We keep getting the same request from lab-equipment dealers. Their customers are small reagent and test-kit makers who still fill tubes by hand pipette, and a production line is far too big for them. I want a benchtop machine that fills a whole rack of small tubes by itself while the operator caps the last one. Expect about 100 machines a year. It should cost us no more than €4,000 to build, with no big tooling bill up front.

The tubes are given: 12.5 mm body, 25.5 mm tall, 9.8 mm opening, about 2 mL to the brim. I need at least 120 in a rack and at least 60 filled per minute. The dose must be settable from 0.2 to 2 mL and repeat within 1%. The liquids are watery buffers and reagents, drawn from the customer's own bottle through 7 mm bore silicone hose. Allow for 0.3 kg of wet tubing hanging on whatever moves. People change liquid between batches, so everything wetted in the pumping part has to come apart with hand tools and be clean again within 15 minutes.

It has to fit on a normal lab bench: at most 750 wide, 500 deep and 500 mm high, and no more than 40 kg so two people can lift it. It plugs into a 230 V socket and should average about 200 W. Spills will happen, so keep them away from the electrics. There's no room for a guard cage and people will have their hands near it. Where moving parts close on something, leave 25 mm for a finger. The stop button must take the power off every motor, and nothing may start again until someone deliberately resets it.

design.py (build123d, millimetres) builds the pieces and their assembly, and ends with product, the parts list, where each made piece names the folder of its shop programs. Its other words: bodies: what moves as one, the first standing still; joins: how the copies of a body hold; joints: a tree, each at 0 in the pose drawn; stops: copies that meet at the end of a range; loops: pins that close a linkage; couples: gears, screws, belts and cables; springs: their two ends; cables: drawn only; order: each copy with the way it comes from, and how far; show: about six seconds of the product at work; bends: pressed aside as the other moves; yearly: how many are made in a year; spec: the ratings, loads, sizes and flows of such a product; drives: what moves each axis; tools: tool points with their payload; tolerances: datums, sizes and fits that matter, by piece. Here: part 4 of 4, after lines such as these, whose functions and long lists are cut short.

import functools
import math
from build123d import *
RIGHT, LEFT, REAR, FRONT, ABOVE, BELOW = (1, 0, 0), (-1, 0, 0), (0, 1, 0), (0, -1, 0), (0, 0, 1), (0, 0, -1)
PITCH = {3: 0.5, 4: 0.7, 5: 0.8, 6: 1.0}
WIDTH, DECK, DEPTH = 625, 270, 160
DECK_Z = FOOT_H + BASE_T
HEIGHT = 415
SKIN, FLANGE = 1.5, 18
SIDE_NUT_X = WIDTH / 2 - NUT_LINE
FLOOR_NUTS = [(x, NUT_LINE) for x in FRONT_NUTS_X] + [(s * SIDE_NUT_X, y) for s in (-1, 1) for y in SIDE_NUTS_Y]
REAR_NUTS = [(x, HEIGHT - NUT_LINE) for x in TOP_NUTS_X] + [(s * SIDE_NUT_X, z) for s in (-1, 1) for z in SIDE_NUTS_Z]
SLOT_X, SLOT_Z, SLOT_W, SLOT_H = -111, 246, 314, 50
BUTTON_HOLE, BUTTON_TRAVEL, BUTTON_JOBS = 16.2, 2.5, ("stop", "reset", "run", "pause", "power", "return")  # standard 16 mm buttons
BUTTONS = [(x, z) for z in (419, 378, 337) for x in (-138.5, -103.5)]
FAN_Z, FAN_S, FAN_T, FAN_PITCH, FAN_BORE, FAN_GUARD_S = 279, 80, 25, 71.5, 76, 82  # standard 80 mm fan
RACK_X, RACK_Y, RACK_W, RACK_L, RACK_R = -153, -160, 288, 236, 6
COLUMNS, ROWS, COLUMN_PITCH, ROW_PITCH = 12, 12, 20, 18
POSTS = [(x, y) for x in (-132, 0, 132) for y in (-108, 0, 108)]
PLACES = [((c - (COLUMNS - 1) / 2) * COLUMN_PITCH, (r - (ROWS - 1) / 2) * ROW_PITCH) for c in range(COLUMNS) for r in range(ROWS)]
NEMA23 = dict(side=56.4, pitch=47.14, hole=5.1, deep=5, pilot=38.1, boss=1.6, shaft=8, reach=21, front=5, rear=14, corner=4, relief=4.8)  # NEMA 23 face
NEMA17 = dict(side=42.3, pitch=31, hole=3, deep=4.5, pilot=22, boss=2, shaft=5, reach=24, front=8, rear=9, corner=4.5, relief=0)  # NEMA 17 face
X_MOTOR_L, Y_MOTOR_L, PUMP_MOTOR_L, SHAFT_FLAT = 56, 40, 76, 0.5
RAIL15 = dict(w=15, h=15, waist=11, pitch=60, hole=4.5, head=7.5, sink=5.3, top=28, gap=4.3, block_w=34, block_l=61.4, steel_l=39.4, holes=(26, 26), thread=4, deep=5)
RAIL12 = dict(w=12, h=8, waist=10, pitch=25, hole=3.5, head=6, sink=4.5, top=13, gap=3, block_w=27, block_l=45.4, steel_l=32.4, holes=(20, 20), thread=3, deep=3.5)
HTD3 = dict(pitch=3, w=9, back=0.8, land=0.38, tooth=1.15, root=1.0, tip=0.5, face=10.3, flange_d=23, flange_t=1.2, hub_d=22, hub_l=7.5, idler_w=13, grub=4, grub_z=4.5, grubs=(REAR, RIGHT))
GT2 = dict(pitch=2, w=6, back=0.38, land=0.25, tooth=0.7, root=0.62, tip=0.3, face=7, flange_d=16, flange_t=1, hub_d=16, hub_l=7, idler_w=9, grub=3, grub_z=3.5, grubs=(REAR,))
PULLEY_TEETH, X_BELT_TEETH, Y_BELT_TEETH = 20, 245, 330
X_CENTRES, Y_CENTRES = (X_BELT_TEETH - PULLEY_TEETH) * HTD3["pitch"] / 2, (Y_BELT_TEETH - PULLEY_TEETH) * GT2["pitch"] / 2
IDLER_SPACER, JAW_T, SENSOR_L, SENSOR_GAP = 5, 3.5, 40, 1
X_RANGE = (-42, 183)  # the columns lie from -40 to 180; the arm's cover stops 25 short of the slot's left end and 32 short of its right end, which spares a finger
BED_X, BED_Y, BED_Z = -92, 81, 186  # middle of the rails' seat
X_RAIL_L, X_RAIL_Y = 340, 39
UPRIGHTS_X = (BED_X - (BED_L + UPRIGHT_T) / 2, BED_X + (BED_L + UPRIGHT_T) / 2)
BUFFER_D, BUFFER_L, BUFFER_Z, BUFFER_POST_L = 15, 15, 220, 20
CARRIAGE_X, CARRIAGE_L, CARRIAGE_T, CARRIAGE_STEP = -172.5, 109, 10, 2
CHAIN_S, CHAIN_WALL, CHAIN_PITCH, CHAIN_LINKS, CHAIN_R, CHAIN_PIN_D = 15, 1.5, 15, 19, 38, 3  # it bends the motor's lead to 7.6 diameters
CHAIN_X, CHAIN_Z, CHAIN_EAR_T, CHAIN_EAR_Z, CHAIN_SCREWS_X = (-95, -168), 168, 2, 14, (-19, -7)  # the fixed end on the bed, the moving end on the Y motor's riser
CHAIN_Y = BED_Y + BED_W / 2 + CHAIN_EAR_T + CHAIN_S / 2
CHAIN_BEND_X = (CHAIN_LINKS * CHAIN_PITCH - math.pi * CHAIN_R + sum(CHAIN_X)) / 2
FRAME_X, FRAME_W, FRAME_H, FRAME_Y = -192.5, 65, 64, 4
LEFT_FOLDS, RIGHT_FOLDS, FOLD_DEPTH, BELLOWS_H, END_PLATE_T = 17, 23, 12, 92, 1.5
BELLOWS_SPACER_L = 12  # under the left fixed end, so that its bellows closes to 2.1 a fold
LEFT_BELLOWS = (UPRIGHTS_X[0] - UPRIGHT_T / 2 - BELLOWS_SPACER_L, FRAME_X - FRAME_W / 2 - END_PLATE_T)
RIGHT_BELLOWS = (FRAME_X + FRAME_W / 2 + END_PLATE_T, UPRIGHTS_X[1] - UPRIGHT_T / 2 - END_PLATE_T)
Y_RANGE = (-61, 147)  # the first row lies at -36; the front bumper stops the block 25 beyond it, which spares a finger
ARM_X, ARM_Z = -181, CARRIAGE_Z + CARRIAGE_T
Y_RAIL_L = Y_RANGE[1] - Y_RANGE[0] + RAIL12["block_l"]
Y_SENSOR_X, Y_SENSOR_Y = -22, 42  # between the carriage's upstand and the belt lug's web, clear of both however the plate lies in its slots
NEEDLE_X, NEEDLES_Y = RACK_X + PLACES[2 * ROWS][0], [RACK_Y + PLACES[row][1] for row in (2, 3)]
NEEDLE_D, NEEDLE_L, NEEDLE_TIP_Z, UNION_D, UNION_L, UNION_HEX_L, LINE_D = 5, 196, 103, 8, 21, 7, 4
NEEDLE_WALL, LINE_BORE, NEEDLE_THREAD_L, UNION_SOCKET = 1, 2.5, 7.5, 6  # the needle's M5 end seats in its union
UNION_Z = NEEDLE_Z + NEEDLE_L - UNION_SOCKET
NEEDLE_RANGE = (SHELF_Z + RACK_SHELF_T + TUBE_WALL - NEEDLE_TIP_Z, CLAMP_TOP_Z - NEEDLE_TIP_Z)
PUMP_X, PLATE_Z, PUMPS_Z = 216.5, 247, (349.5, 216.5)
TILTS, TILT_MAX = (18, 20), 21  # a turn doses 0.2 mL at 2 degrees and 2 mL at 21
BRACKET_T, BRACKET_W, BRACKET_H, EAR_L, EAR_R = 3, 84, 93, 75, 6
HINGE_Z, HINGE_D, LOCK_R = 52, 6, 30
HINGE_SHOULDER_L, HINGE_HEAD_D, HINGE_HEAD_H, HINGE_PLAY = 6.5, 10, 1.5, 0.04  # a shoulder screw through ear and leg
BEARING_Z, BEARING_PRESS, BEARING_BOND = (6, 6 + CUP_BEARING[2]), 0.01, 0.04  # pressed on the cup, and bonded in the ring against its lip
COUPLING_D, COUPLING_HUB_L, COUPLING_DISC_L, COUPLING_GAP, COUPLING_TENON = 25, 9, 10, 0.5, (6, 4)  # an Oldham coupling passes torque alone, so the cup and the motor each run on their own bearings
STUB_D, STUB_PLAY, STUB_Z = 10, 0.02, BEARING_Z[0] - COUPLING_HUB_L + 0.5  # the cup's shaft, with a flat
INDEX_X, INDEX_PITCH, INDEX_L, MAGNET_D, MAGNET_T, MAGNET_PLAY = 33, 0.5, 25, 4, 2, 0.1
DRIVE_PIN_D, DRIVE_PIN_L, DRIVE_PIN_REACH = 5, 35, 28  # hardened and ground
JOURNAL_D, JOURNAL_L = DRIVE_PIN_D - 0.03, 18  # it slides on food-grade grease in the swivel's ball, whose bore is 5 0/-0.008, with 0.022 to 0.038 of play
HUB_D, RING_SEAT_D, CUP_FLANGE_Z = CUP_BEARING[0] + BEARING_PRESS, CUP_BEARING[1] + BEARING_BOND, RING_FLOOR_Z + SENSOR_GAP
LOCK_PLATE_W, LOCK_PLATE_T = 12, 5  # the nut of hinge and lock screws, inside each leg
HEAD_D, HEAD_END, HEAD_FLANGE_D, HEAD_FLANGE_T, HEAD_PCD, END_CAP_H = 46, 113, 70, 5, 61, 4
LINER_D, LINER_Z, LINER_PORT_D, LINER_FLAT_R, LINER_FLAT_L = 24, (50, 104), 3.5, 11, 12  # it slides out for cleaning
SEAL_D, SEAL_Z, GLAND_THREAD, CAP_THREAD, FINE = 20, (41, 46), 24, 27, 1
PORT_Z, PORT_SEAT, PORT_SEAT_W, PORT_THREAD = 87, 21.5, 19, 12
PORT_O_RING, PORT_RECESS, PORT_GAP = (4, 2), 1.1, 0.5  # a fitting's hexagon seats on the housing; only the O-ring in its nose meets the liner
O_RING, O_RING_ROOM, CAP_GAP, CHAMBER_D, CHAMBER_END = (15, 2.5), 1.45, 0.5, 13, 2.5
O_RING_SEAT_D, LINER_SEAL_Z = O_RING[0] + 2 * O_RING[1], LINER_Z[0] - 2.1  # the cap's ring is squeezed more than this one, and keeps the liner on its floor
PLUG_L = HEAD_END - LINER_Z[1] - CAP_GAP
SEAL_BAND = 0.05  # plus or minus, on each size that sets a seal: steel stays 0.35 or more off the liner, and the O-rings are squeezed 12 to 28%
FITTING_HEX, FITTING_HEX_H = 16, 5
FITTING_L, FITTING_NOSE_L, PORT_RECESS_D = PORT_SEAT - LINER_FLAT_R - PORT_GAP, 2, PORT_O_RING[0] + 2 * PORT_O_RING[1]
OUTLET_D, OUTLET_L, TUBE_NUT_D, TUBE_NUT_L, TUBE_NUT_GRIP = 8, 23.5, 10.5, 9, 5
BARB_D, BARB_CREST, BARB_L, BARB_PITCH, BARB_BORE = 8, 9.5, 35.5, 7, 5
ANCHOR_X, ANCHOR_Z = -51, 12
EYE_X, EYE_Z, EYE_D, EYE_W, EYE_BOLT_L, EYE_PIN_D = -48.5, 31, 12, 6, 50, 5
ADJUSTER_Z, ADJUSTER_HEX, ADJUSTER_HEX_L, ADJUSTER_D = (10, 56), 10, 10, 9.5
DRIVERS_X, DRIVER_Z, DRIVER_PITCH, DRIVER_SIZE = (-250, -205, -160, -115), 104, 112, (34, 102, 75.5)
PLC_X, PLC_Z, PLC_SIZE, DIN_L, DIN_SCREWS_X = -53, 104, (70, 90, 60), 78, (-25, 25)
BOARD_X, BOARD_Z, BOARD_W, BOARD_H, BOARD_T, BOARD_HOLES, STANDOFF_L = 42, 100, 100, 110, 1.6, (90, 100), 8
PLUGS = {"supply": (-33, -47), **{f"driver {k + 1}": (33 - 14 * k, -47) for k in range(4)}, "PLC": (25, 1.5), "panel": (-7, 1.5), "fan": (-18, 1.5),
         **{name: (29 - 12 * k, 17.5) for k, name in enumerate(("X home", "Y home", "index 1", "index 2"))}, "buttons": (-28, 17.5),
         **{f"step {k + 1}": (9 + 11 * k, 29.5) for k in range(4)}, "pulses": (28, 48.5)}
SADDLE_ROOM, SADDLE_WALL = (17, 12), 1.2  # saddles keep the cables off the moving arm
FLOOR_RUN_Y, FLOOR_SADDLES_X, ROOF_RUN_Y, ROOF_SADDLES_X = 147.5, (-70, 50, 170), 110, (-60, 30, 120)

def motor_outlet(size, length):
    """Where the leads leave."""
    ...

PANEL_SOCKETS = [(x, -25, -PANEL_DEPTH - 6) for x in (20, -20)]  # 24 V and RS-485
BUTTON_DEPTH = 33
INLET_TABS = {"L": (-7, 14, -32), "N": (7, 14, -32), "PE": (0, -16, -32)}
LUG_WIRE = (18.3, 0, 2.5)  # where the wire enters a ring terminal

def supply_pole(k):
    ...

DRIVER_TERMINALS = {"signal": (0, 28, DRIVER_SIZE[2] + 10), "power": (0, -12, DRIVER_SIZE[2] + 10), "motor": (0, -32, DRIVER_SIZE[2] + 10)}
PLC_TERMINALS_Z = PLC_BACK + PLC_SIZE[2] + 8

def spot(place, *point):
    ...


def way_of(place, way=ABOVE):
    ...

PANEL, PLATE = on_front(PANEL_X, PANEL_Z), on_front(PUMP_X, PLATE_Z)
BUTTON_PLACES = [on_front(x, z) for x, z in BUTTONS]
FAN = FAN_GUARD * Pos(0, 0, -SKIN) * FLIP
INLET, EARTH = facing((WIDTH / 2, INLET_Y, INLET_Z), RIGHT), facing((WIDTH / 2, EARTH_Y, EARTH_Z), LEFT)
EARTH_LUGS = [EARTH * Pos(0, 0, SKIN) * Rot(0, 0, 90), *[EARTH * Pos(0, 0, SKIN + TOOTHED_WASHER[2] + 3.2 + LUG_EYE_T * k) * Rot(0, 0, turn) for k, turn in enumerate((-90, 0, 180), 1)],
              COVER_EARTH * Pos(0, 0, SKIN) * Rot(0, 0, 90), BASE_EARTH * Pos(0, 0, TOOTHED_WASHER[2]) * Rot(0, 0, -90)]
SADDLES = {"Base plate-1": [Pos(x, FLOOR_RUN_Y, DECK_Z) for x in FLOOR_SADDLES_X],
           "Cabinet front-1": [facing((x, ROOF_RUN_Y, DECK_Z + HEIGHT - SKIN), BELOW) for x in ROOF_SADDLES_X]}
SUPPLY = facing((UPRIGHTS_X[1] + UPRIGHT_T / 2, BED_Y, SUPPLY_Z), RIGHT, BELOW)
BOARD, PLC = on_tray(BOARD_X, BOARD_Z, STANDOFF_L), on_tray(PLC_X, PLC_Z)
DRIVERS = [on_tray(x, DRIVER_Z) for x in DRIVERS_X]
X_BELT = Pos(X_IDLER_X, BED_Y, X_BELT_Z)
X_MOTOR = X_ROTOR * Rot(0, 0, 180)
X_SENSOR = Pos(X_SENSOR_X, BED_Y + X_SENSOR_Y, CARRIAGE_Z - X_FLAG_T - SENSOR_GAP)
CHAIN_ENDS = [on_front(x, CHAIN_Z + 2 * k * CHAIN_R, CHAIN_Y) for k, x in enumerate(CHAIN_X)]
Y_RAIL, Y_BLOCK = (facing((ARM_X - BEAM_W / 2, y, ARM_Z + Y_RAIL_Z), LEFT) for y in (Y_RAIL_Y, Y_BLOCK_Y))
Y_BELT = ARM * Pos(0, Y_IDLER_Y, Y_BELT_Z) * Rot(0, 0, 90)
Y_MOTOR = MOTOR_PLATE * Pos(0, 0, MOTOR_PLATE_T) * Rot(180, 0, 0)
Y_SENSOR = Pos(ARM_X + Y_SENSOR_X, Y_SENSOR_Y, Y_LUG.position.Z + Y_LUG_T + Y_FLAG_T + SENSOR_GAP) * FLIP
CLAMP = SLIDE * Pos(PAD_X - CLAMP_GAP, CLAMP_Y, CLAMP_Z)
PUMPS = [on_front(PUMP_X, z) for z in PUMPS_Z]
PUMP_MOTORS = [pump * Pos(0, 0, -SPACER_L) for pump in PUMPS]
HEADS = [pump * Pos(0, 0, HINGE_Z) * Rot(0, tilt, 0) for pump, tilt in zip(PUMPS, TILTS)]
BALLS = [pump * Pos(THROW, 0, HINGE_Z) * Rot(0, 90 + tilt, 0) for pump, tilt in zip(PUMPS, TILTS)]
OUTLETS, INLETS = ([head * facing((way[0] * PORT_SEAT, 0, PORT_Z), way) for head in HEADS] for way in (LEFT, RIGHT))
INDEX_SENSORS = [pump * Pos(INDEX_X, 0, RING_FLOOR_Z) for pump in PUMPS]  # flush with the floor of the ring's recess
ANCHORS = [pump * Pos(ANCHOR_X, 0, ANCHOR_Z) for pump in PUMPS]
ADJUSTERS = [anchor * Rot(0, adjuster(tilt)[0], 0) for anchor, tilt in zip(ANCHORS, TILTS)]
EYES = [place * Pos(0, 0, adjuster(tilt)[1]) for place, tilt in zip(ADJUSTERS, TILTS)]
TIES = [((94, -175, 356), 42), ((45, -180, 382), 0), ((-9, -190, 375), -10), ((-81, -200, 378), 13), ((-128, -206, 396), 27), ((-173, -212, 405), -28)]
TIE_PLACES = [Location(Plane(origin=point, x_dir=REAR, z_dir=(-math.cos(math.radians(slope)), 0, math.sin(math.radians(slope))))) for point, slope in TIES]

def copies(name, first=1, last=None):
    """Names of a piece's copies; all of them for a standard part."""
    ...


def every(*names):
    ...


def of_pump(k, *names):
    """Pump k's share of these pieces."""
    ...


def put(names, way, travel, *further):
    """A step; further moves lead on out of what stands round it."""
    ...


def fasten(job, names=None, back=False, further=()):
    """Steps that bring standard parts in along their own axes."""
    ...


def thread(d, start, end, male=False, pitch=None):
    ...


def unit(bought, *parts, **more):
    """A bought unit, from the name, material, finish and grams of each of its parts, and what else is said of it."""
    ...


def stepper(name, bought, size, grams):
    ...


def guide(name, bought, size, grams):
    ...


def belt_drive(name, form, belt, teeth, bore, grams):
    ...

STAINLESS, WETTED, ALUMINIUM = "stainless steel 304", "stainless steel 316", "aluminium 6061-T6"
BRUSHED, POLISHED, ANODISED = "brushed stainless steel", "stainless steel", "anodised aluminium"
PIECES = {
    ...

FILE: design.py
    **unit(f"DIN rail EN 60715 35 x 7.5, {DIN_L} long", ("DIN rail", "zinc steel", "zinc steel", 26)),
    **unit("brass board pillar M3 x 8 with stud 6", ("Standoff", "brass", "brass", 1.8), threads=[thread(3, (0, 0, 0), (0, 0, -6), True), thread(3, (0, 0, STANDOFF_L), (0, 0, 2))]),
    **stepper("X motor", "NEMA stepper motor 23, 56 x 56, D shaft 8, 1.2 N m", NEMA23, (105.8, 584.8, 9.4)),
    **stepper("Y motor", "stepper motor NEMA 17, 42 x 40, D shaft 5 x 24, 0.42 N m, 1.5 A", NEMA17, (53.2, 222.6, 4.1)),
    **stepper("Pump motor", "NEMA stepper motor 23, 56 x 76, D shaft 8, 1.9 N m", NEMA23, (105.8, 934.8, 9.4)),
    **guide("X", f"profile rail and carriage 15, standard, {X_RAIL_L} long, 11.4 kN", RAIL15, (493, 180)),
    **guide("Y", f"profile rail and carriage miniature 12, long, {Y_RAIL_L:.0f} long, 3.72 kN", RAIL12, (164, 54)),
    **belt_drive("X", "HTD 3M", HTD3, X_BELT_TEETH, NEMA23["shaft"], (16, 11, 6)), **belt_drive("Y", "GT2", GT2, Y_BELT_TEETH, NEMA17["shaft"], (5, 6, 4)),
    **unit("aluminium round spacer M5 x 5, plain, outside 10", ("Idler spacer", "aluminium", "aluminium", 0.8)),
    **unit("aluminium round spacer M3 x 8, plain, outside 6", ("Rack spacer", "aluminium", "aluminium", 0.44)),
    **unit(f"aluminium round spacer M3 x {BELLOWS_SPACER_L}, plain, outside 6", ("Bellows spacer", "aluminium", "aluminium", 0.66)),
    **unit(f"stainless hexagon pillar M4 x {BUFFER_POST_L} with stud 8, tapped 12 deep", ("Buffer post", "stainless steel 303", POLISHED, 6.3),
           threads=[thread(4, (0, 0, 0), (0, 0, -8), True), thread(4, (0, 0, BUFFER_POST_L), (0, 0, BUFFER_POST_L - 12))]),
    **unit("rubber buffer 15 x 15 with one M4 stud", ("X buffer", "rubber", "black rubber", 6), threads=[thread(4, (0, 0, 0), (0, 0, -10), True)]),
    **unit("polyurethane bumper 12 x 12 on a steel bush, counterbored for M5", ("Y bumper", "TPU", "black rubber", 1.5)),
    **unit("inductive proximity sensor M8 x 1, NPN, 24 V, 2 mm", ("X home sensor", STAINLESS, "nickel", 10), ("Y home sensor", STAINLESS, "nickel", 10), threads=[thread(8, (0, 0, 0), (0, 0, -SENSOR_L), True, FINE)]),
    **unit("Hall proximity sensor M5 x 0.5, NPN, 24 V, for either pole", ("Index sensor", STAINLESS, "nickel", 3), threads=[thread(5, (0, 0, 0), (0, 0, -INDEX_L), True, INDEX_PITCH)]),
    **unit(f"pair of flat bellows of polyurethane-coated cloth, {BELLOWS_H} x {FOLD_DEPTH}, {LEFT_FOLDS} and {RIGHT_FOLDS} folds, with end plates", ("Left bellows", "TPU", "black rubber", 15), ("Right bellows", "TPU", "black rubber", 20),
           ("Fixed bellows end", "aluminium", "black paint", 8), ("Moving bellows end", "aluminium", "black paint", 6)),
    **unit(f"nylon drag chain 10 x 12 inside, R{CHAIN_R}, {CHAIN_LINKS} links, with end brackets", ("Drag chain", "PA6", "black plastic", 19, {"flexible": True}), ("Chain bracket", "PA6", "black plastic", 3)),
    **unit("matched piston and liner of 99.7% alumina, bore 12, clearance 0.004, both keyed; liner 54 +-0.05 long, 22 +-0.05 over its flats", ("Ceramic liner", "alumina ceramic", "#efe9da plastic", 70), ("Ceramic piston", "alumina ceramic", "#efe9da plastic", 40)),
    **unit("spherical plain bearing GEG5C, 5 x 16 x 9, stainless, PTFE lined", ("Swivel bearing race", "stainless steel 440C", "ground steel", 3.5), ("Swivel bearing ball", "stainless steel 440C", "chrome", 6.5)),
    **unit("double-row angular contact ball bearing 3806-2RS, 30 x 42 x 10, stainless, 5 kN", ("Cup bearing outer ring", "stainless steel 440C", "ground steel", 23), ("Cup bearing inner ring", "stainless steel 440C", "ground steel", 13)),
    **{name: part for name, bore, grams in (("Motor hub", NEMA23["shaft"], 11.8), ("Cup hub", STUB_D, 11)) for part in unit(
        f"Oldham coupling hub, outside {COUPLING_D}, bore {bore} H7, for a set screw M5", (name, "aluminium 2017", "aluminium", grams), threads=[thread(5, (-bore / 2, 0, -COUPLING_HUB_L / 2), (-COUPLING_D / 2, 0, -COUPLING_HUB_L / 2))]).values()},
    **unit(f"Oldham coupling disc, outside {COUPLING_D}, 3 N m, for an offset of 0.2", ("Coupling disc", "acetal (POM)", "black plastic", 5.3)),
    **unit(f"low-head shoulder screw {HINGE_D} x {HINGE_SHOULDER_L}, M5, hexagon socket 3, stainless", ("Hinge screw", "stainless steel 303", POLISHED, 2.9), threads=[thread(5, (0, 0, 0), (0, 0, -LOCK_PLATE_T), True)]),
    **unit("spring lock washer DIN 127 B M4, stainless", ("Spring washer", "stainless spring steel 301", POLISHED, 0.2)),
    **unit("spring-loaded PTFE lip seal 12 x 20 x 5", ("Lip seal", "PTFE", "white plastic", 1.5)),
    **unit("compression nut M8 x 1 with flat-seat ferrule, for 4 mm tube", ("Tube nut", "PP", "white plastic", 0.5), threads=[thread(OUTLET_D, (0, 0, 0), (0, 0, TUBE_NUT_GRIP), pitch=FINE)]),
    **unit("stainless compression union for 4 x 2.5 tube, M5 female with PTFE seat, 10 bar", ("Needle union", WETTED, POLISHED, 6.5), threads=[thread(NEEDLE_D, (0, 0, 0), (0, 0, UNION_SOCKET))]),
    **unit("silicone hose, bore 7, outside 13", ("Upper supply hose", "silicone", "white silicone", 7), ("Lower supply hose", "silicone", "white silicone", 7)),
    **unit("axial ball joint, ball 8, studs M5 and M6, stainless", ("Ball joint socket", STAINLESS, POLISHED, 6, {"threads": [thread(5, (0, 0, BRACKET_T - ANCHOR_Z), (0, 0, BRACKET_T - ANCHOR_Z - 6), True)]}),
           ("Ball joint stud", STAINLESS, POLISHED, 5, {"threads": [thread(6, (0, 0, ADJUSTER_Z[0]), (0, 0, ADJUSTER_Z[0] + 8), True)]})),
    **unit("eye bolt DIN 444 LB M5 x 50, threaded up to the eye, stainless", ("Eye bolt", STAINLESS, POLISHED, 11), threads=[thread(5, (0, 0, -10), (0, 0, -EYE_BOLT_L), True)]),
    **unit("nylon tie 2.5 wide, drawn up and cut", ("Tube tie", "PA6", "white plastic", 0.1)), **unit("nylon tie 2.5 wide, black, drawn up and cut", ("Chain tie", "PA6", "black plastic", 0.15)),
    **unit("flat-bottomed reagent tube 2 mL with its neck sleeve", ("Tube", "PP", "clear", 0.6), ("Tube neck", "PP", "#d24fdc plastic", 0.4), prop=True),
}

BODIES = {
    "frame": ["Base plate-1"],
    "arm": [*every("X carriage", "X belt lug", "X belt clamp", "X jaw screw", "X carriage screw", "X home flag", "X flag screw", "Bellows frame", "Frame screw", "Moving end screw", "Y beam", "Beam screw", "Arm cover", "Cover washer", "Cover screw",
                   "Arm end cap", "End cap screw", "Y rail", "Y rail screw", "Bumper screw", "Y motor riser", "Y motor plate", "Riser washer", "Riser screw", "Y motor caps", "Y motor stator", "Y motor screw", "Y idler bearing",
                   "Y idler screw", "Y belt", "Y home sensor", "Y sensor nut"), *copies("X rail block", 1, 2), *copies("Moving bellows end", 1, 2), *copies("Y bumper", 1, 2), "Idler spacer-2", "Chain bracket-2", "Chain tie-2", *copies("Chain screw", 3, 4)],
    "needle carriage": every("Needle carriage", "Y rail block", "Y carriage screw", "Y belt lug", "Y belt clamp", "Y jaw screw", "Y home flag", "Y lug screw", "Needle clamp", "Needle clamp screw"),
}
JOINTS = [
    {"name": "x", "type": "slide", "on": "frame", "moves": "arm", "at": (CARRIAGE_X, BED_Y - X_RAIL_Y, BED_Z + RAIL15["h"] / 2), "axis": RIGHT, "range": X_RANGE},
    {"name": "y", "type": "slide", "on": "arm", "moves": "needle carriage", "at": spot(Y_BLOCK, 0, 0, RAIL12["h"] / 2), "axis": REAR, "range": Y_RANGE},
]
STOPS = [{"joint": joint, "at": end, "between": [mover, f"{buffer}-{k + 1}"]} for joint, ends, mover, buffer in (("x", X_RANGE, "X carriage-1", "X buffer"), ("y", Y_RANGE, "Y rail block-1", "Y bumper")) for k, end in enumerate(ends)]
COUPLES, LOOPS = [], []
for n, (job, place) in enumerate(zip(BUTTON_JOBS, BUTTON_PLACES)):
    BODIES[f"{job} button"] = [f"Button-{n}" if n else "Stop head-1"]
    JOINTS.append({"name": f"{job} button", "type": "slide", "on": "frame", "moves": f"{job} button", "at": spot(place, 0, 0, 0), "axis": REAR, "range": (0, BUTTON_TRAVEL)})
BODIES["fan"] = ["Fan rotor-1"]
JOINTS.append({"name": "fan", "type": "hinge", "on": "frame", "moves": "fan", "at": spot(FAN, 0, 0, FAN_T / 2), "axis": RIGHT})
SADDLE_WALLS = {f"Cable saddle-{n}": wall for n, wall in enumerate([wall for wall, places in SADDLES.items() for _ in places], 1)}
JOINS = [
    *[["Cabinet front-1", side, "weld"] for side in ("Left side-1", "Right side-1")],  # TIG, ground flush
    *[[nut, "Cabinet front-1" if abs(x) < SIDE_NUT_X else "Left side-1" if x < 0 else "Right side-1", "press"] for job, points in (("Floor clinch nut", FLOOR_NUTS), ("Rear clinch nut", REAR_NUTS)) for nut, (x, _) in zip(copies(job), points)],
    *[[layer, "Touch panel-1", "glue"] for layer in every("Touch panel overlay", "Touch screen")],  # bonded in the panel as it is sold
    *[[saddle, wall, "glue"] for saddle, wall in SADDLE_WALLS.items()],
    ["Earth stud-1", "Right side-1", "press"], ["Earth stud-2", "Rear cover-1", "press"],
    ["PLC-1", "DIN rail-1", "snap"], ["Rack floor-1", "Base plate-1", "rests"], ["Stop ring-1", "Cabinet front-1", "glue"],
    *[[dowel, upright, "press"] for dowel, upright in zip(copies("Upright dowel"), ("Left upright-1", "Right upright-1"))],
    *[[f"Chain tie-{n}", f"Chain bracket-{n}", "tie"] for n in (1, 2)],
    *[[tube, "Rack shelf-1", "rests"] for tube in copies("Tube", 1, len(PLACES))],
]
# Rated forces are under half of the motors' holding torque at the pulley; the peaks are what the belts carry.
DRIVES = [{"joint": "x", "by": ["X motor stator-1", "X motor shaft-1"], "rated": 55, "peak": 100, "speed": 200}, {"joint": "y", "by": ["Y motor stator-1", "Y motor shaft-1"], "rated": 25, "peak": 26, "speed": 200}]

for axis, carrier, belt, place, centres, sense in (("X", "frame", HTD3, X_BELT, X_CENTRES, 1), ("Y", "arm", GT2, Y_BELT, Y_CENTRES, -1)):
    joint = axis.lower()
    BODIES |= {f"{joint} rotor": every(f"{axis} motor shaft", f"{axis} pulley", f"{axis} pulley set screw"), f"{joint} idler": [f"{axis} idler-1"]}
    JOINTS += [{"name": f"{joint} {wheel}", "type": "hinge", "on": carrier, "moves": f"{joint} {wheel}", "at": spot(place, along, 0, 0), "axis": ABOVE} for wheel, along in (("rotor", centres), ("idler", 0))]
    COUPLES += [{"follows": f"{joint} rotor", "drive": joint, "ratio": sense * 360 / (PULLEY_TEETH * belt["pitch"]), "between": [f"{axis} pulley-1", f"{axis} belt clamp-1"], "belt": f"{axis} belt-1"},
                {"follows": f"{joint} idler", "drive": f"{joint} rotor", "ratio": 1, "between": [f"{axis} idler-1", f"{axis} pulley-1"], "belt": f"{axis} belt-1"}]

HOSES = every("Upper supply hose", "Lower supply hose")
for k, (pump, head, tilt) in enumerate(zip(PUMPS, HEADS, TILTS)):
    n = k + 1
    BODIES |= {
        f"needle {n}": of_pump(k, "Needle", "Nozzle", "Needle union"),
        f"cup {n}": of_pump(k, "Pump motor shaft", "Motor hub", "Motor hub set screw", "Coupling disc", "Cup hub", "Drive cup", "Cup bearing inner ring", "Cup set screw", "Index magnet", "Swivel bearing race"),
        f"head {n}": of_pump(k, "Front bracket", "Head housing", "Head screw", "Ceramic liner", "Liner key", "Liner O-ring", "Lip seal", "Gland nut", "Cap O-ring", "Head cap", "Port seal", "Outlet fitting", "Tube nut",
                             "Inlet barb", "Hinge screw", "Lock washer", "Spring washer", "Lock screw", "Lock plate", "Adjuster lug", "Lug screw", "Eye pin") + [HOSES[k]],
        f"piston {n}": of_pump(k, "Ceramic piston", "Piston sleeve", "Piston key", "Drive pin"), f"swivel {n}": of_pump(k, "Swivel bearing ball"),
        f"eye {n}": of_pump(k, "Eye bolt"), f"adjuster {n}": of_pump(k, "Adjuster sleeve", "Ball joint stud"),
    }
    JOINTS += [
        {"name": f"needle {n}", "type": "slide", "on": "needle carriage", "moves": f"needle {n}", "at": (NEEDLE_X, NEEDLES_Y[k], CLAMP.position.Z), "axis": ABOVE, "range": NEEDLE_RANGE, "comes_out": True, "holds_by": ["Needle clamp-1", f"Needle-{n}"]},
        {"name": f"pump {n}", "type": "hinge", "on": "frame", "moves": f"cup {n}", "at": spot(pump, 0, 0, 0), "axis": FRONT},
        {"name": f"tilt {n}", "type": "hinge", "on": "frame", "moves": f"head {n}", "at": spot(head, 0, 0, 0), "axis": ABOVE, "range": (-tilt, TILT_MAX - tilt), "holds_by": [f"Lock washer-{4 * k + 1}", f"Rear bracket-{n}"]},
        {"name": f"piston {n}", "type": "turn-slide", "on": f"head {n}", "moves": f"piston {n}", "at": spot(head, 0, 0, LINER_Z[0] + 10), "axis": way_of(head)},
        {"name": f"swivel {n}", "type": "slide", "on": f"piston {n}", "moves": f"swivel {n}", "at": spot(BALLS[k], 0, 0, 0), "axis": way_of(BALLS[k])},
        {"name": f"eye {n}", "type": "hinge", "on": f"head {n}", "moves": f"eye {n}", "at": spot(EYES[k], 0, 0, 0), "axis": ABOVE},
        {"name": f"adjuster {n}", "type": "screw", "on": f"eye {n}", "moves": f"adjuster {n}", "at": spot(ADJUSTERS[k], 0, 0, ADJUSTER_Z[1] - 5), "axis": way_of(ADJUSTERS[k], BELOW), "pitch": PITCH[5]},
    ]
    LOOPS += [{"between": [f"swivel {n}", f"cup {n}"], "type": "ball", "at": spot(BALLS[k], 0, 0, 0), "axis": way_of(BALLS[k])}, {"between": [f"adjuster {n}", "frame"], "type": "ball", "at": spot(ANCHORS[k], 0, 0, 0), "axis": FRONT}]
    STOPS += [{"joint": f"tilt {n}", "at": end, "between": [f"Lock screw-{4 * k + 1}", f"Rear bracket-{n}"]} for end in (-tilt, TILT_MAX - tilt)]
    DRIVES += [{"joint": f"pump {n}", "by": of_pump(k, "Pump motor stator", "Pump motor shaft"), "rated": 0.9, "peak": 1.5, "speed": 2400}]
    JOINS += [[*of_pump(k, a, b), "glue"] for a, b in (("Ceramic piston", "Piston sleeve"), ("Index magnet", "Drive cup"))]  # neither is wetted
    JOINS += [[*of_pump(k, "Cup bearing outer ring", "Motor ring"), "glue"]]  # high-strength retaining compound: the load turns with the cup, and a press fit in aluminium would let go when warm
    JOINS += [[*of_pump(k, a, b), "press"] for a, b in (("Drive pin", "Piston sleeve"), ("Piston key", "Piston sleeve"), ("Liner key", "Head housing"), ("Swivel bearing race", "Drive cup"),
                                                       ("Cup bearing inner ring", "Drive cup"), ("Eye pin", "Adjuster lug"))]
    JOINS += [[*of_pump(k, "Nozzle", "Needle"), "weld"]]  # TIG, without filler, purged inside, and polished flush
    JOINS += [[HOSES[k], f"Inlet barb-{n}", "press"]]  # the hose is stretched over the barbs, and runs on to the reservoir


def fit_pump(k):
    """A pump is finished on the bench: the drive; the head, whose pin is hooked sideways into the swivel bearing; then hinge and adjuster. It goes on the cabinet as a unit."""
    head, n = HEADS[k], k + 1
    out, back, left, right, along = way_of(head), way_of(head, BELOW), way_of(head, LEFT), way_of(head, RIGHT), way_of(ADJUSTERS[k])
    seals, springs, pivots = of_pump(k, "Port seal"), of_pump(k, "Spring washer"), of_pump(k, "Hinge screw")

    def fit(way, travel, *names):
        return put(of_pump(k, *names), way, travel)

    def screws(job):
        return fasten(job, of_pump(k, job))

    def group(name, first, *steps):
        return {"group": f"{name} {n}", "steps": [{"put": of_pump(k, first)}, *steps]}

    cup = group("cup", "Drive cup", fit(RIGHT, 20, "Swivel bearing race", "Swivel bearing ball"), fit(REAR, 25, "Index magnet"), fit(REAR, 15, "Cup hub"), *screws("Cup set screw"))
    crank = group("crank", "Motor ring", fit(REAR, 15, "Cup bearing outer ring", "Cup bearing inner ring"), fit(REAR, 30, "Index sensor"), cup, put([f"@cup {n}"], FRONT, 45))
    motor = {"group": f"motor {n}", "steps": [{"put": of_pump(k, "Pump motor caps", "Pump motor stator", "Pump motor shaft")}, fit(FRONT, 15, "Motor hub"), *screws("Motor hub set screw"), fit(FRONT, 10, "Coupling disc")]}
    head = group("head", "Head housing", *screws("Liner key"), fit(out, 70, "Liner O-ring"), fit(out, 120, "Ceramic liner", "Ceramic piston"), fit(out, 20, "Cap O-ring"), fit(out, 20, "Head cap"),
                 fit(back, 45, "Lip seal"), fit(back, 45, "Gland nut"), fit(back, 45, "Front bracket"), *screws("Head screw"),
                 group("outlet", "Outlet fitting", put(seals[:1], right, 10)), put([f"@outlet {n}"], left, 15), fit(left, 10, "Tube nut"),
                 group("inlet", "Inlet barb", put(seals[1:], left, 10)), put([f"@inlet {n}"], right, 15),
                 group("sleeve", "Piston sleeve", *screws("Piston key"), fit(right, 25, "Drive pin")), put([f"@sleeve {n}"], back, 15))
    # The motor's hub is set flush with its shaft's end, and the cup's against its shoulder; they plug together inside the spacer.
    pump = group("pump", "Rear bracket", fit(REAR, 15, "Motor spacer"), crank, put([f"@crank {n}"], FRONT, 95), motor, put([f"@motor {n}"], REAR, 40), *screws("Pump motor screw"),
                 fit(FRONT, 15, "Ball joint socket", "Ball joint stud"), *screws("Anchor nut"), head, {"put": [f"@head {n}"], "path": [[10 * v for v in left], (0, -70, 0)]},
                 fit(left, 85, "Lock plate"), put(pivots[:1], ABOVE, 20), put(pivots[1:], BELOW, 20), *screws("Lock washer"), put(springs[:2], ABOVE, 10), put(springs[2:], BELOW, 10), *screws("Lock screw"),
                 fit(along, 15, "Adjuster sleeve"), fit(along, 30, "Eye bolt"), fit(out, 25, "Adjuster lug"), *screws("Lug screw"), *screws("Eye pin"))
    mounts = of_pump(k, "Pump screw")  # with the head swung straight, a driver passes it to all four
    return [pump, put([f"@pump {n}"], FRONT, 125), put(mounts[:2], FRONT, 180), put(mounts[2:], FRONT, 18, (60, 0, 0)), put([HOSES[k]], right, 30)]


def clinch(sheet):
    return [step for job in ("Floor clinch nut", "Rear clinch nut") for step in fasten(job, [nut for nut in copies(job) if [nut, sheet, "press"] in JOINS])]


def saddles(wall, way, *further):
    return put([saddle for saddle in SADDLE_WALLS if SADDLE_WALLS[saddle] == wall], way, 20, *further)


def earth(lugs, nut, way, *further):
    return [*[put([f"Earth terminal-{n}"], way, 20, *further) for n in lugs], put([f"Toothed washer-{nut}"], way, 20, *further), *fasten("Earth nut", [f"Earth nut-{nut}"], further=further)]


FROM_BEHIND = [(-30, 0, 0), (0, DEPTH, 0)]  # to the right wall, through the open back
# The base lies on trestles until its feet go on, so a straight driver reaches the screws under it.
ORDER = [
    {"put": ["Base plate-1"]}, saddles("Base plate-1", ABOVE), put(["Toothed washer-4"], ABOVE, 10), put(["Earth terminal-6"], ABOVE, 10), *fasten("Earth screw"),
    put(["Electrical plate-1"], ABOVE, 20), *fasten("Electrical plate screw"), put(copies("Stepper driver", 1, len(DRIVERS)), REAR, 40), *fasten("Driver screw"),
    put(["DIN rail-1"], REAR, 20), *fasten("DIN rail screw"), put(["PLC-1"], REAR, 30), put(copies("Standoff", 1, 4), REAR, 15), put(["Relay board-1"], REAR, 30), *fasten("Board screw"),
    {"group": "X drive", "steps": [{"put": every("X motor caps", "X motor stator", "X motor shaft")}, put(["X pulley-1"], ABOVE, 20), *fasten("X pulley set screw")]},
    {"group": "X carriage", "steps": [{"put": ["X carriage-1"]}, put(["X home flag-1"], BELOW, 10), *fasten("X flag screw")]},

    {"group": "X stage", "steps": [
        {"put": ["Bed-1"]}, put(["@X drive"], BELOW, 40), *fasten("X motor screw"), put(["Idler spacer-1"], ABOVE, 10), put(every("X idler", "X idler bearing"), ABOVE, 20), *fasten("X idler screw"), *fasten("X idler washer"),
        *fasten("X idler nut"), {"put": ["X belt-1"], "in_place": "wound"}, put(["X belt lug-1"], ABOVE, 30), put(["X belt clamp-1"], ABOVE, 30), *fasten("X jaw screw"), put(["X home sensor-1"], BELOW, 45), *fasten("X sensor nut"),
        put(copies("X rail", 1, 2), ABOVE, 30), *fasten("X rail screw"), put(copies("X rail block", 1, 2), LEFT, 150), put(["@X carriage"], ABOVE, 20), *fasten("X carriage screw"),
        *[step for n, (side, way) in enumerate((("Left", LEFT), ("Right", RIGHT)), 1) for step in (
            {"group": f"upright {n}", "steps": [{"put": [f"{side} upright-1"]}, *fasten("Upright dowel", [f"Upright dowel-{n}"], back=True)]}, put([f"@upright {n}"], way, 10))],
        *fasten("Bed screw"), put(["X buffer-1"], RIGHT, 15), put(["Buffer post-1"], LEFT, 15), put(["X buffer-2"], LEFT, 15), put(["Power supply-1"], RIGHT, 10), *fasten("Supply screw"),
        put(["Bellows frame-1"], FRONT, 10), *fasten("Frame screw")]},
    put(["@X stage"], ABOVE, 150), *fasten("Upright screw"),
    {"group": "beam", "steps": [
        {"put": ["Y beam-1"]}, put(["Y rail-1"], LEFT, 15), *fasten("Y rail screw"), put(["Y rail block-1"], FRONT, 160), put(copies("Y bumper", 1, 2), LEFT, 15), *fasten("Bumper screw"), put(["Needle carriage-1"], LEFT, 10),
        *fasten("Y carriage screw"), put(["Idler spacer-2"], ABOVE, 10), put(every("Y idler", "Y idler bearing"), ABOVE, 15), *fasten("Y idler screw")]},
    put(["@beam"], FRONT, 150), *fasten("Beam screw"), put(["Y motor riser-1"], ABOVE, 10),
    {"group": "Y drive", "steps": [{"put": ["Y motor plate-1"]}, put(every("Y motor caps", "Y motor stator", "Y motor shaft"), ABOVE, 30), *fasten("Y motor screw"), put(["Y pulley-1"], BELOW, 25), *fasten("Y pulley set screw"),
                                   put(["Y home sensor-1"], ABOVE, 20), *fasten("Y sensor nut")]},
    put(["@Y drive"], ABOVE, 40), *fasten("Riser washer"), *fasten("Riser screw"), {"put": ["Y belt-1"], "in_place": "wound"}, put(["Y belt lug-1"], ABOVE, 25), put(["Y home flag-1"], ABOVE, 10), *fasten("Y lug screw"),
    put(["Y belt clamp-1"], ABOVE, 25), *fasten("Y jaw screw"),
    put(["Drag chain-1", *copies("Chain bracket", 1, 2)], REAR, 10), *fasten("Chain screw"), {"put": copies("Chain tie", 1, 2), "in_place": "tied"},
    {"group": "cover", "steps": [{"put": ["Arm cover-1"]}, put(["Arm end cap-1"], FRONT, 15), *fasten("End cap screw")]}, put(["@cover"], FRONT, 280), *fasten("Cover washer"), *fasten("Cover screw"),
    put(copies("Bellows guide", 1, 2), FRONT, 25), *fasten("Guide screw"),
    *[put([f"{side} bellows-1", f"Fixed bellows end-{n}", f"Moving bellows end-{n}"], FRONT, 35) for n, side in ((1, "Left"), (2, "Right"))],
    put(copies("Bellows spacer", 1, 2), REAR, 120), *fasten("Left end screw"), *fasten("Right end screw"), *fasten("Moving end screw"),
    {"group": "left side", "steps": [{"put": ["Left side-1"]}, *clinch("Left side-1")]},
    {"group": "right side", "steps": [{"put": ["Right side-1"]}, *clinch("Right side-1"), *fasten("Earth stud", ["Earth stud-1"], back=True)]},
    {"group": "cabinet", "steps": [
        {"put": ["Cabinet front-1"]}, *clinch("Cabinet front-1"), put(["@left side"], LEFT, 25), put(["@right side"], RIGHT, 25),
        put(["Back plate-1"], REAR, 20, (-30, 0, -12), (0, DEPTH, 0)), *fasten("Pump plate screw"), put(every("Touch panel", "Touch panel overlay", "Touch screen"), FRONT, 45),
        put(copies("Panel clamp", 1, 2), ABOVE, 4, (0, 40, 0), (0, 0, -30), (0, DEPTH, 0)), put(copies("Panel clamp", 3, 4), BELOW, 4, (0, DEPTH, 0)), *fasten("Panel clamp screw"),
        put(["Stop ring-1"], FRONT, 10), put(["Stop body-1", "Stop head-1"], FRONT, 40),
        *[put([f"Button body-{n}", f"Button-{n}"], FRONT, 40) for n in range(1, len(BUTTONS))], put(copies("Button nut", 1, len(BUTTONS)), REAR, DEPTH),
        put(["Fan guard-1"], RIGHT, 10), put(every("Fan frame", "Fan rotor"), LEFT, 30, (0, DEPTH, 0)), *fasten("Fan screw"), *fasten("Fan nut", further=FROM_BEHIND),
        put(["Filter guard-1"], LEFT, 10), *fasten("Filter screw"), *fasten("Filter nut", further=[(20, 0, 0), (0, DEPTH, 0)]),
        put(every("Mains inlet", "Mains rocker"), RIGHT, 40), *fasten("Inlet screw"), *fasten("Inlet nut", further=FROM_BEHIND),
        *earth([1], 1, LEFT, *FROM_BEHIND), *earth([2, 3, 4], 2, LEFT, *FROM_BEHIND), saddles("Cabinet front-1", BELOW, (0, DEPTH, 0))]},
    {"put": ["@cabinet"], "path": [(0, -10, 0), (-17, 0, 0), (0, -DECK - DEPTH, 0)]}, *fasten("Cabinet screw"), put(copies("Foot", 1, 4), BELOW, 10), *fasten("Foot screw"),
    put(copies("Rack pin", 1, 2), ABOVE, 10), *fasten("Rack pin screw"),  # they unscrew from above if the cabinet is to be drawn off
    put(["Pump plate-1"], FRONT, 10), *fit_pump(0), *fit_pump(1),
    {"group": "rear cover", "steps": [{"put": ["Rear cover-1"]}, *fasten("Earth stud", ["Earth stud-2"], back=True), *earth([5], 3, FRONT)]}, put(["@rear cover"], REAR, 20), *fasten("Rear cover screw"),
    {"group": "rack", "steps": [
        {"put": ["Rack floor-1"]}, put(copies("Rack post", 1, len(POSTS)), ABOVE, 10), *fasten("Rack floor screw"), put(["Rack shelf-1"], ABOVE, 10), put(copies("Rack spacer", 1, len(POSTS)), ABOVE, 10), put(["Rack top-1"], ABOVE, 10),
        *fasten("Rack top screw"), put(copies("Tube", 1, len(PLACES)) + copies("Tube neck", 1, len(PLACES)), ABOVE, 45)]},
    *[step for n in (1, 2) for step in ({"group": f"needle {n}", "steps": [{"put": [f"Needle-{n}"]}, put([f"Nozzle-{n}"], BELOW, 10), put([f"Needle union-{n}"], ABOVE, 10)]}, put([f"@needle {n}"], LEFT, 20))],
    put(["Needle clamp-1"], LEFT, 10), *fasten("Needle clamp screw"), {"put": copies("Tube tie", 1, len(TIES)), "in_place": "tied"},
    put(["@rack"], FRONT, DECK),
]


def run(d, points, body="frame"):
    """The points and headings of a cable that runs straight between corners and rounds them."""
    points = [Vector(p) for p in points]
    legs = [b - a for a, b in zip(points, points[1:])]
    room = [leg.length * (0.9 if k in (0, len(legs) - 1) else 0.48) for k, leg in enumerate(legs)]
    ways, through = [leg.normalized() for leg in legs], []
    for k, corner in enumerate(points[1:-1]):
        r = min(4 * d, room[k], room[k + 1])
        through += [(corner - ways[k] * r, ways[k]), (corner + ways[k + 1] * r, ways[k + 1])]
    return [[body, tuple(p), tuple(w)] for p, w in [(points[0], ways[0]), *through, (points[-1], ways[-1])]]


def cable(d, colour, start, *moves):
    """A fixed lead: each move is a point, or goes along the named axes to the values given."""
    return {"d": d, "finish": f"{colour} plastic", "through": run(d, corners_of(start, *moves))}


def corners_of(start, *moves):
    points = [tuple(start)]
    for move in moves:
        points.append(tuple(move.get(axis, v) for axis, v in zip("xyz", points[-1])) if isinstance(move, dict) else tuple(move))
    return points


def to(point, axes):
    """Moves that reach a point along these axes in turn."""
    return [{axis: point["xyz".index(axis)]} for axis in axes]


def plug(name, side=0):
    """The top of a terminal block, or of a signal plug."""
    return spot(BOARD, PLUGS[name][0] + side, PLUGS[name][1], BOARD_T + (10 if name.split()[0] in ("supply", "driver") else 7))


def terminal(k, name):
    return spot(DRIVERS[k], *DRIVER_TERMINALS[name])


def pole(k):
    return spot(SUPPLY, *supply_pole(k))


def plc(x, y):
    return spot(PLC, x, y, PLC_TERMINALS_Z)


def chain_lead(d, colour, side, fixed, moving):
    """A lead to the arm, through the drag chain."""
    low, high = (spot(end, CHAIN_SCREWS_X[0], 0, side) for end in CHAIN_ENDS)
    bend = [["frame", (CHAIN_BEND_X + x, CHAIN_Y - side, CHAIN_Z + z), way] for x, z, way in ((0, 0, RIGHT), (CHAIN_R, CHAIN_R, ABOVE), (0, 2 * CHAIN_R, LEFT))]
    return {"d": d, "finish": f"{colour} plastic", "through": run(d, corners_of(*fixed, *to(low, "yzx"))) + bend + run(d, corners_of(high, *moving), "arm")}


def floor_run(k):
    """Driver k's motor lead, down into its lane through the saddles on the base."""
    return terminal(k, "motor"), {"y": FLOOR_RUN_Y + 5.5 * (2 - k)}, {"z": DECK_Z + SADDLE_WALL + 3}


def roof_run(y, under, x):
    """Through the saddles under the roof, as far as that x."""
    return {"z": DECK_Z + HEIGHT - SKIN - under}, {"y": ROOF_RUN_Y + y}, {"x": x}


def to_board(y, z, end):
    """Down to that height, behind the right upright, and forward to a plug."""
    return {"z": z}, {"y": y}, {"x": UPRIGHTS_X[1] - 13}, (end[0], 100, end[2]), end


def delivery_tube(k):
    """The upper pump feeds the rear needle, and the lower pump the front one."""
    side = (LINE_D / 2, -LINE_D / 2)[k]
    sag = ([(146, -166, 344), (-1, -0.15, 0.02)], [(160, -167, 251), (-0.7, -0.1, 0.72)])[k]
    return {"d": LINE_D, "finish": "white plastic", "through": [
        [f"head {k + 1}", spot(OUTLETS[k], 0, 0, OUTLET_L), way_of(OUTLETS[k])], ["frame", *sag], *[["frame", spot(tie, side, 0, along), way_of(tie)] for tie in TIE_PLACES for along in (-2, 2)],
        [f"needle {2 - k}", (NEEDLE_X, NEEDLES_Y[1 - k], UNION_Z + UNION_L), BELOW]]}


# Rails:
#   230 V, 2 A: inlet with a T4 A fuse and two-pole switch -> supply L, N (1.5 mm2); earth -> stud on the right side -> supply, rear cover and base.
#   24 V, 14.6 A: supply -> relay board J1 (2 x 1.5 mm2).
#   24 V drives, 7.5 A: fuse F1, relay K1 and a 2.2 ohm charging resistor, which K2 then bridges -> J2 to J5 -> drivers 1 to 4, set to halve the current of a standing motor; and fuse F3, 0.5 A -> J13 -> fan.
#     The stop and power buttons lie in series with K1's coil, so stop cuts every drive and the fan.
#     K3, whose coil lies beside K1's, holds both by one contact and K2 by the other. All three drop at a stop, and only the reset button pulls them in again.
#   24 V control, 1 A: fuse F2 -> PLC, touch panel, sensors and the drivers' opto inputs.
# Loads and inputs:
#   Y motor 1.5 A: driver 1, through the drag chain. X motor 2.8 A: driver 2. Pump motors 2.8 A: drivers 3 and 4. The two leads in the chain are of chain grade.
#   Pulse and direction, 10 mA each: PLC outputs Y0 to Y7 -> J14 -> 2 kohm each -> J15 to J18 -> drivers 1 to 4.
#   X home, Y home (through the drag chain) and both index sensors: board J6 to J9 -> J11 -> PLC inputs, whose common is +24 V. Buttons: J10; reset, run, pause and return go on to the PLC.
#   The PLC reads the stop chain and K1's output through a transistor each, so it cannot feed the coil, and it sees a welded contact.
#   Touch panel: J12, and RS-485 from the PLC. Fan: J13.
CABLES = [
    *[delivery_tube(k) for k in (0, 1)],
    cable(3, "brown", spot(INLET, *INLET_TABS["L"]), {"x": 230}, (190, *pole(8)[1:]), pole(8)),
    cable(3, "blue", spot(INLET, *INLET_TABS["N"]), {"x": 240}, (200, *pole(7)[1:]), pole(7)),
    cable(3, "green", spot(INLET, *INLET_TABS["PE"]), {"x": 262}, {"z": 55}, *to(spot(EARTH_LUGS[0], *LUG_WIRE), "yxz")),
    cable(3, "green", spot(EARTH_LUGS[1], *LUG_WIRE), {"z": 140}, {"x": 180}, *to(pole(6), "zyx")),
    cable(3, "green", spot(EARTH_LUGS[2], *LUG_WIRE), {"y": 80}, {"z": 175}, *to(spot(EARTH_LUGS[4], *LUG_WIRE), "xyz")),
    cable(3, "green", spot(EARTH_LUGS[3], *LUG_WIRE), {"y": 20}, {"z": 65}, *to(spot(EARTH_LUGS[5], *LUG_WIRE), "xzy")),
    *[cable(3, colour, pole(k), {"x": x}, {"z": 53}, {"y": y}, *to(plug("supply", side), "xy")) for colour, k, x, y, side in (("red", 1, 150, 144, -2.5), ("black", 4, 160, 148, 2.5))],
    *[cable(4, "red", plug(f"driver {k + 1}"), {"y": 141 - 5 * k}, *to(terminal(k, "power"), "zxy")) for k in range(4)],
    cable(5, "grey", plug("pulses"), {"y": 112}, *to(plc(0, 28), "xzy")),
    *[cable(4, "grey", plug(f"step {k + 1}"), {"y": 139 - 4.5 * k}, {"x": DRIVERS_X[k], "z": terminal(k, "signal")[2]}, terminal(k, "signal")) for k in range(4)],
    cable(5, "grey", plug("PLC"), {"y": 117}, plc(-20, -28)[:1] + (117, plc(-20, -28)[2]), plc(-20, -28)),
    cable(5, "black", *floor_run(1), {"x": 0}, *to(spot(X_MOTOR, *motor_outlet(NEMA23, X_MOTOR_L)), "zxy")),
    cable(5, "black", *floor_run(2), {"x": 262}, {"z": 290}, *to(spot(PUMP_MOTORS[0], *motor_outlet(NEMA23, PUMP_MOTOR_L)), "xyz")),
    cable(5, "black", *floor_run(3), {"x": PUMP_X}, {"z": 155}, *to(spot(PUMP_MOTORS[1], *motor_outlet(NEMA23, PUMP_MOTOR_L)), "yz")),
    chain_lead(5, "black", -2.5, [terminal(0, "motor"), {"y": 130}, {"x": -275}], [{"x": ARM_X - 42}, *to(spot(Y_MOTOR, *motor_outlet(NEMA17, Y_MOTOR_L)), "zxy")]),
    chain_lead(3, "grey", 3, [plug("Y home"), {"y": 125}, {"x": -145}], [{"x": ARM_X - 35}, {"z": 325}, {"y": 70}, (ARM_X + Y_SENSOR_X, Y_SENSOR_Y, 325), spot(Y_SENSOR, 0, 0, -SENSOR_L)]),
    cable(3, "grey", spot(X_SENSOR, 0, 0, -SENSOR_L), {"z": plug("X home")[2]}, (plug("X home")[0], 60, plug("X home")[2]), plug("X home")),
    *[cable(3, "grey", spot(INDEX_SENSORS[k], 0, 0, -INDEX_L), {"y": 124 + 5 * k}, {"x": 186 - 6 * k}, *to_board(147 - 4 * k, 110, plug(f"index {k + 1}"))) for k in (0, 1)],
    *[cable(2.5, "white", spot(place, 4 * (k // 2 - 1), 0, -BUTTON_DEPTH), {"y": 45}, *roof_run(7 - 2.8 * lane, 3, 168 - 3 * lane), *to_board(155.5 - 2.8 * lane, 117, plug("buttons", 8.75 - 3.5 * lane)))
      for k, (place, lane) in enumerate(zip(BUTTON_PLACES, (0, 3, 1, 4, 2, 5)))],
    cable(4, "red", spot(PANEL, *PANEL_SOCKETS[0]), {"y": 60}, *roof_run(-4, 9, 147), *to_board(143, 90, plug("panel"))),
    cable(4, "grey", spot(PANEL, *PANEL_SOCKETS[1]), {"y": 60}, *roof_run(4, 9, 147), {"z": 95}, {"y": 147}, *to(plc(20, -28), "zxy")),
    *[cable(2, colour, spot(FAN, 2 * side, -FAN_S / 2 + 0.2, FAN_T / 2), {"z": 200 - side}, {"y": 135 + side}, {"x": 195}, *to_board(153, 102 + side, plug("fan", side))) for colour, side in (("red", -1.25), ("black", 1.25))],
]


def stroke(k, start, end, turn, bar):
    """The piston's flat opens this passage at that turn, and shuts it half a turn later."""
    return {"of": "water", "bar": bar, "in": start, "out": end, "open": {f"pump {k + 1}": turn}, "shut": {f"pump {k + 1}": (turn + 180) % 360}, "bore": 2}


# Line and nozzle take 5 bar at a mean flow of 340 mL a minute, which the PLC does not pass: 400 rpm to a dose of 0.85 mL, 170 rpm at 2 mL.
CHAMBERS = [spot(head, 0, 0, LINER_Z[1] + 3) for head in HEADS]
FLOWS = [flow for k in (0, 1) for flow in (stroke(k, spot(INLETS[k], 0, 0, BARB_L - 2), CHAMBERS[k], 90, 1), stroke(k, CHAMBERS[k], spot(OUTLETS[k], 0, 0, OUTLET_L - 2), 270, 5))]


def drawing(*features, datums=()):
    return {"general": "ISO 2768-mK", **({"datums": datums} if datums else {}), "features": features}


def fit_at(d, z, size, ra=0.8):
    return {"at": (0, d / 2, z), "size": size, "ra": ra}


def seal_face(*point):
    return {"at": point, "place": SEAL_BAND, "ra": 0.8}


# Each seal's faces are placed from the face on which its cap or fitting seats, and the ports' seats from the liner's bore.
O_RING_R, PORT_RING_R = sum(O_RING) / 2, sum(PORT_O_RING) / 2
TOLERANCES = {
    "Motor ring": drawing(fit_at(RING_SEAT_D, sum(BEARING_Z) / 2, "H7", 1.6)),
    "Drive cup": drawing(fit_at(HUB_D, sum(BEARING_Z) / 2, "js6"), fit_at(STUB_D - STUB_PLAY, BEARING_Z[0] - 2, "h7")),
    "Drive pin": drawing(fit_at(JOURNAL_D, JOURNAL_L / 2, "h6", 0.2), fit_at(DRIVE_PIN_D, JOURNAL_L + 2, "js6", 0.4)),
    "Head housing": drawing(fit_at(LINER_D, sum(LINER_Z) / 2, "H8"), seal_face(0, (O_RING_SEAT_D + LINER_D) / 4, LINER_Z[0]), seal_face(0, O_RING_R, LINER_SEAL_Z),
                            *[seal_face(s * PORT_SEAT, 0, PORT_Z + FITTING_HEX / 2) for s in (-1, 1)], datums=[(0, (CAP_THREAD + HEAD_D) / 4, HEAD_END), (0, LINER_D / 2, sum(LINER_Z) / 2)]),
    "Head cap": drawing(seal_face(0, O_RING_SEAT_D / 2 + 1, -PLUG_L), seal_face(0, O_RING_R, O_RING_ROOM - PLUG_L), datums=[(0, (CAP_THREAD + HEAD_D) / 4, 0)]),
    **{fitting: drawing(seal_face(0, PORT_RECESS_D / 2 + 0.5, -FITTING_L), seal_face(0, PORT_RING_R, PORT_RECESS - FITTING_L), datums=[(0, (PORT_THREAD + FITTING_HEX) / 4, 0)]) for fitting in ("Outlet fitting", "Inlet barb")},
}


def dose(turn):
    return {"move": {"pump 1": 360 * turn, "pump 2": 360 * turn}, "seconds": 0.5, "steady": True}


def over(column, row):
    """The move that brings the front needle over that tube."""
    x, y = PLACES[column * ROWS + row]
    return {"move": {"x": RACK_X + x - NEEDLE_X, "y": RACK_Y + y - NEEDLES_Y[0]}, "seconds": 1}


product = {
    "name": "Benchtop ceramic pump filling machine with XY needle arm",
    "yearly": 100,
    "pieces": PIECES,
    "bodies": BODIES,
    "joins": JOINS,
    "joints": JOINTS,
    "stops": STOPS,
    "loops": LOOPS,
    "couples": COUPLES,
    "drives": DRIVES,
    "tools": [{"on": "Nozzle-1", "at": (NEEDLE_X, NEEDLES_Y[0], NEEDLE_TIP_Z), "payload_kg": 0.3}],
    "springs": [{"copy": f"{side} bellows-1", "from": ["frame", (fixed, FRAME_Y + FOLD_DEPTH / 2, SLOT_Z)], "to": ["arm", (moving, FRAME_Y + FOLD_DEPTH / 2, SLOT_Z)]} for side, (fixed, moving) in (("Left", LEFT_BELLOWS), ("Right", RIGHT_BELLOWS[::-1]))],
    "bends": [["Drag chain-1", "Chain bracket-2"]],
    "tolerances": TOLERANCES,
    "cables": CABLES,
    "order": ORDER,
    # The needle carriage enters the slot over the rear rows, so the PLC fills the columns from left to right, goes left only with the carriage out of it, and homes X before Y.
    # At home the needles stand over the last rows: a rack that is drawn 45 forward is clear of them, and with the rack out the pumps are primed and purged into a beaker.
    "show": [step for turn, place in enumerate([(2, 10), (2, 6), (9, 6), (0, 0)]) for step in (over(*place), dose(turn + 1))] + [over(2, 2)],
    "spec": {"grams": 34000, "volts": 230, "watts": 200, "size": [None, None, 445], "flows": FLOWS},
}
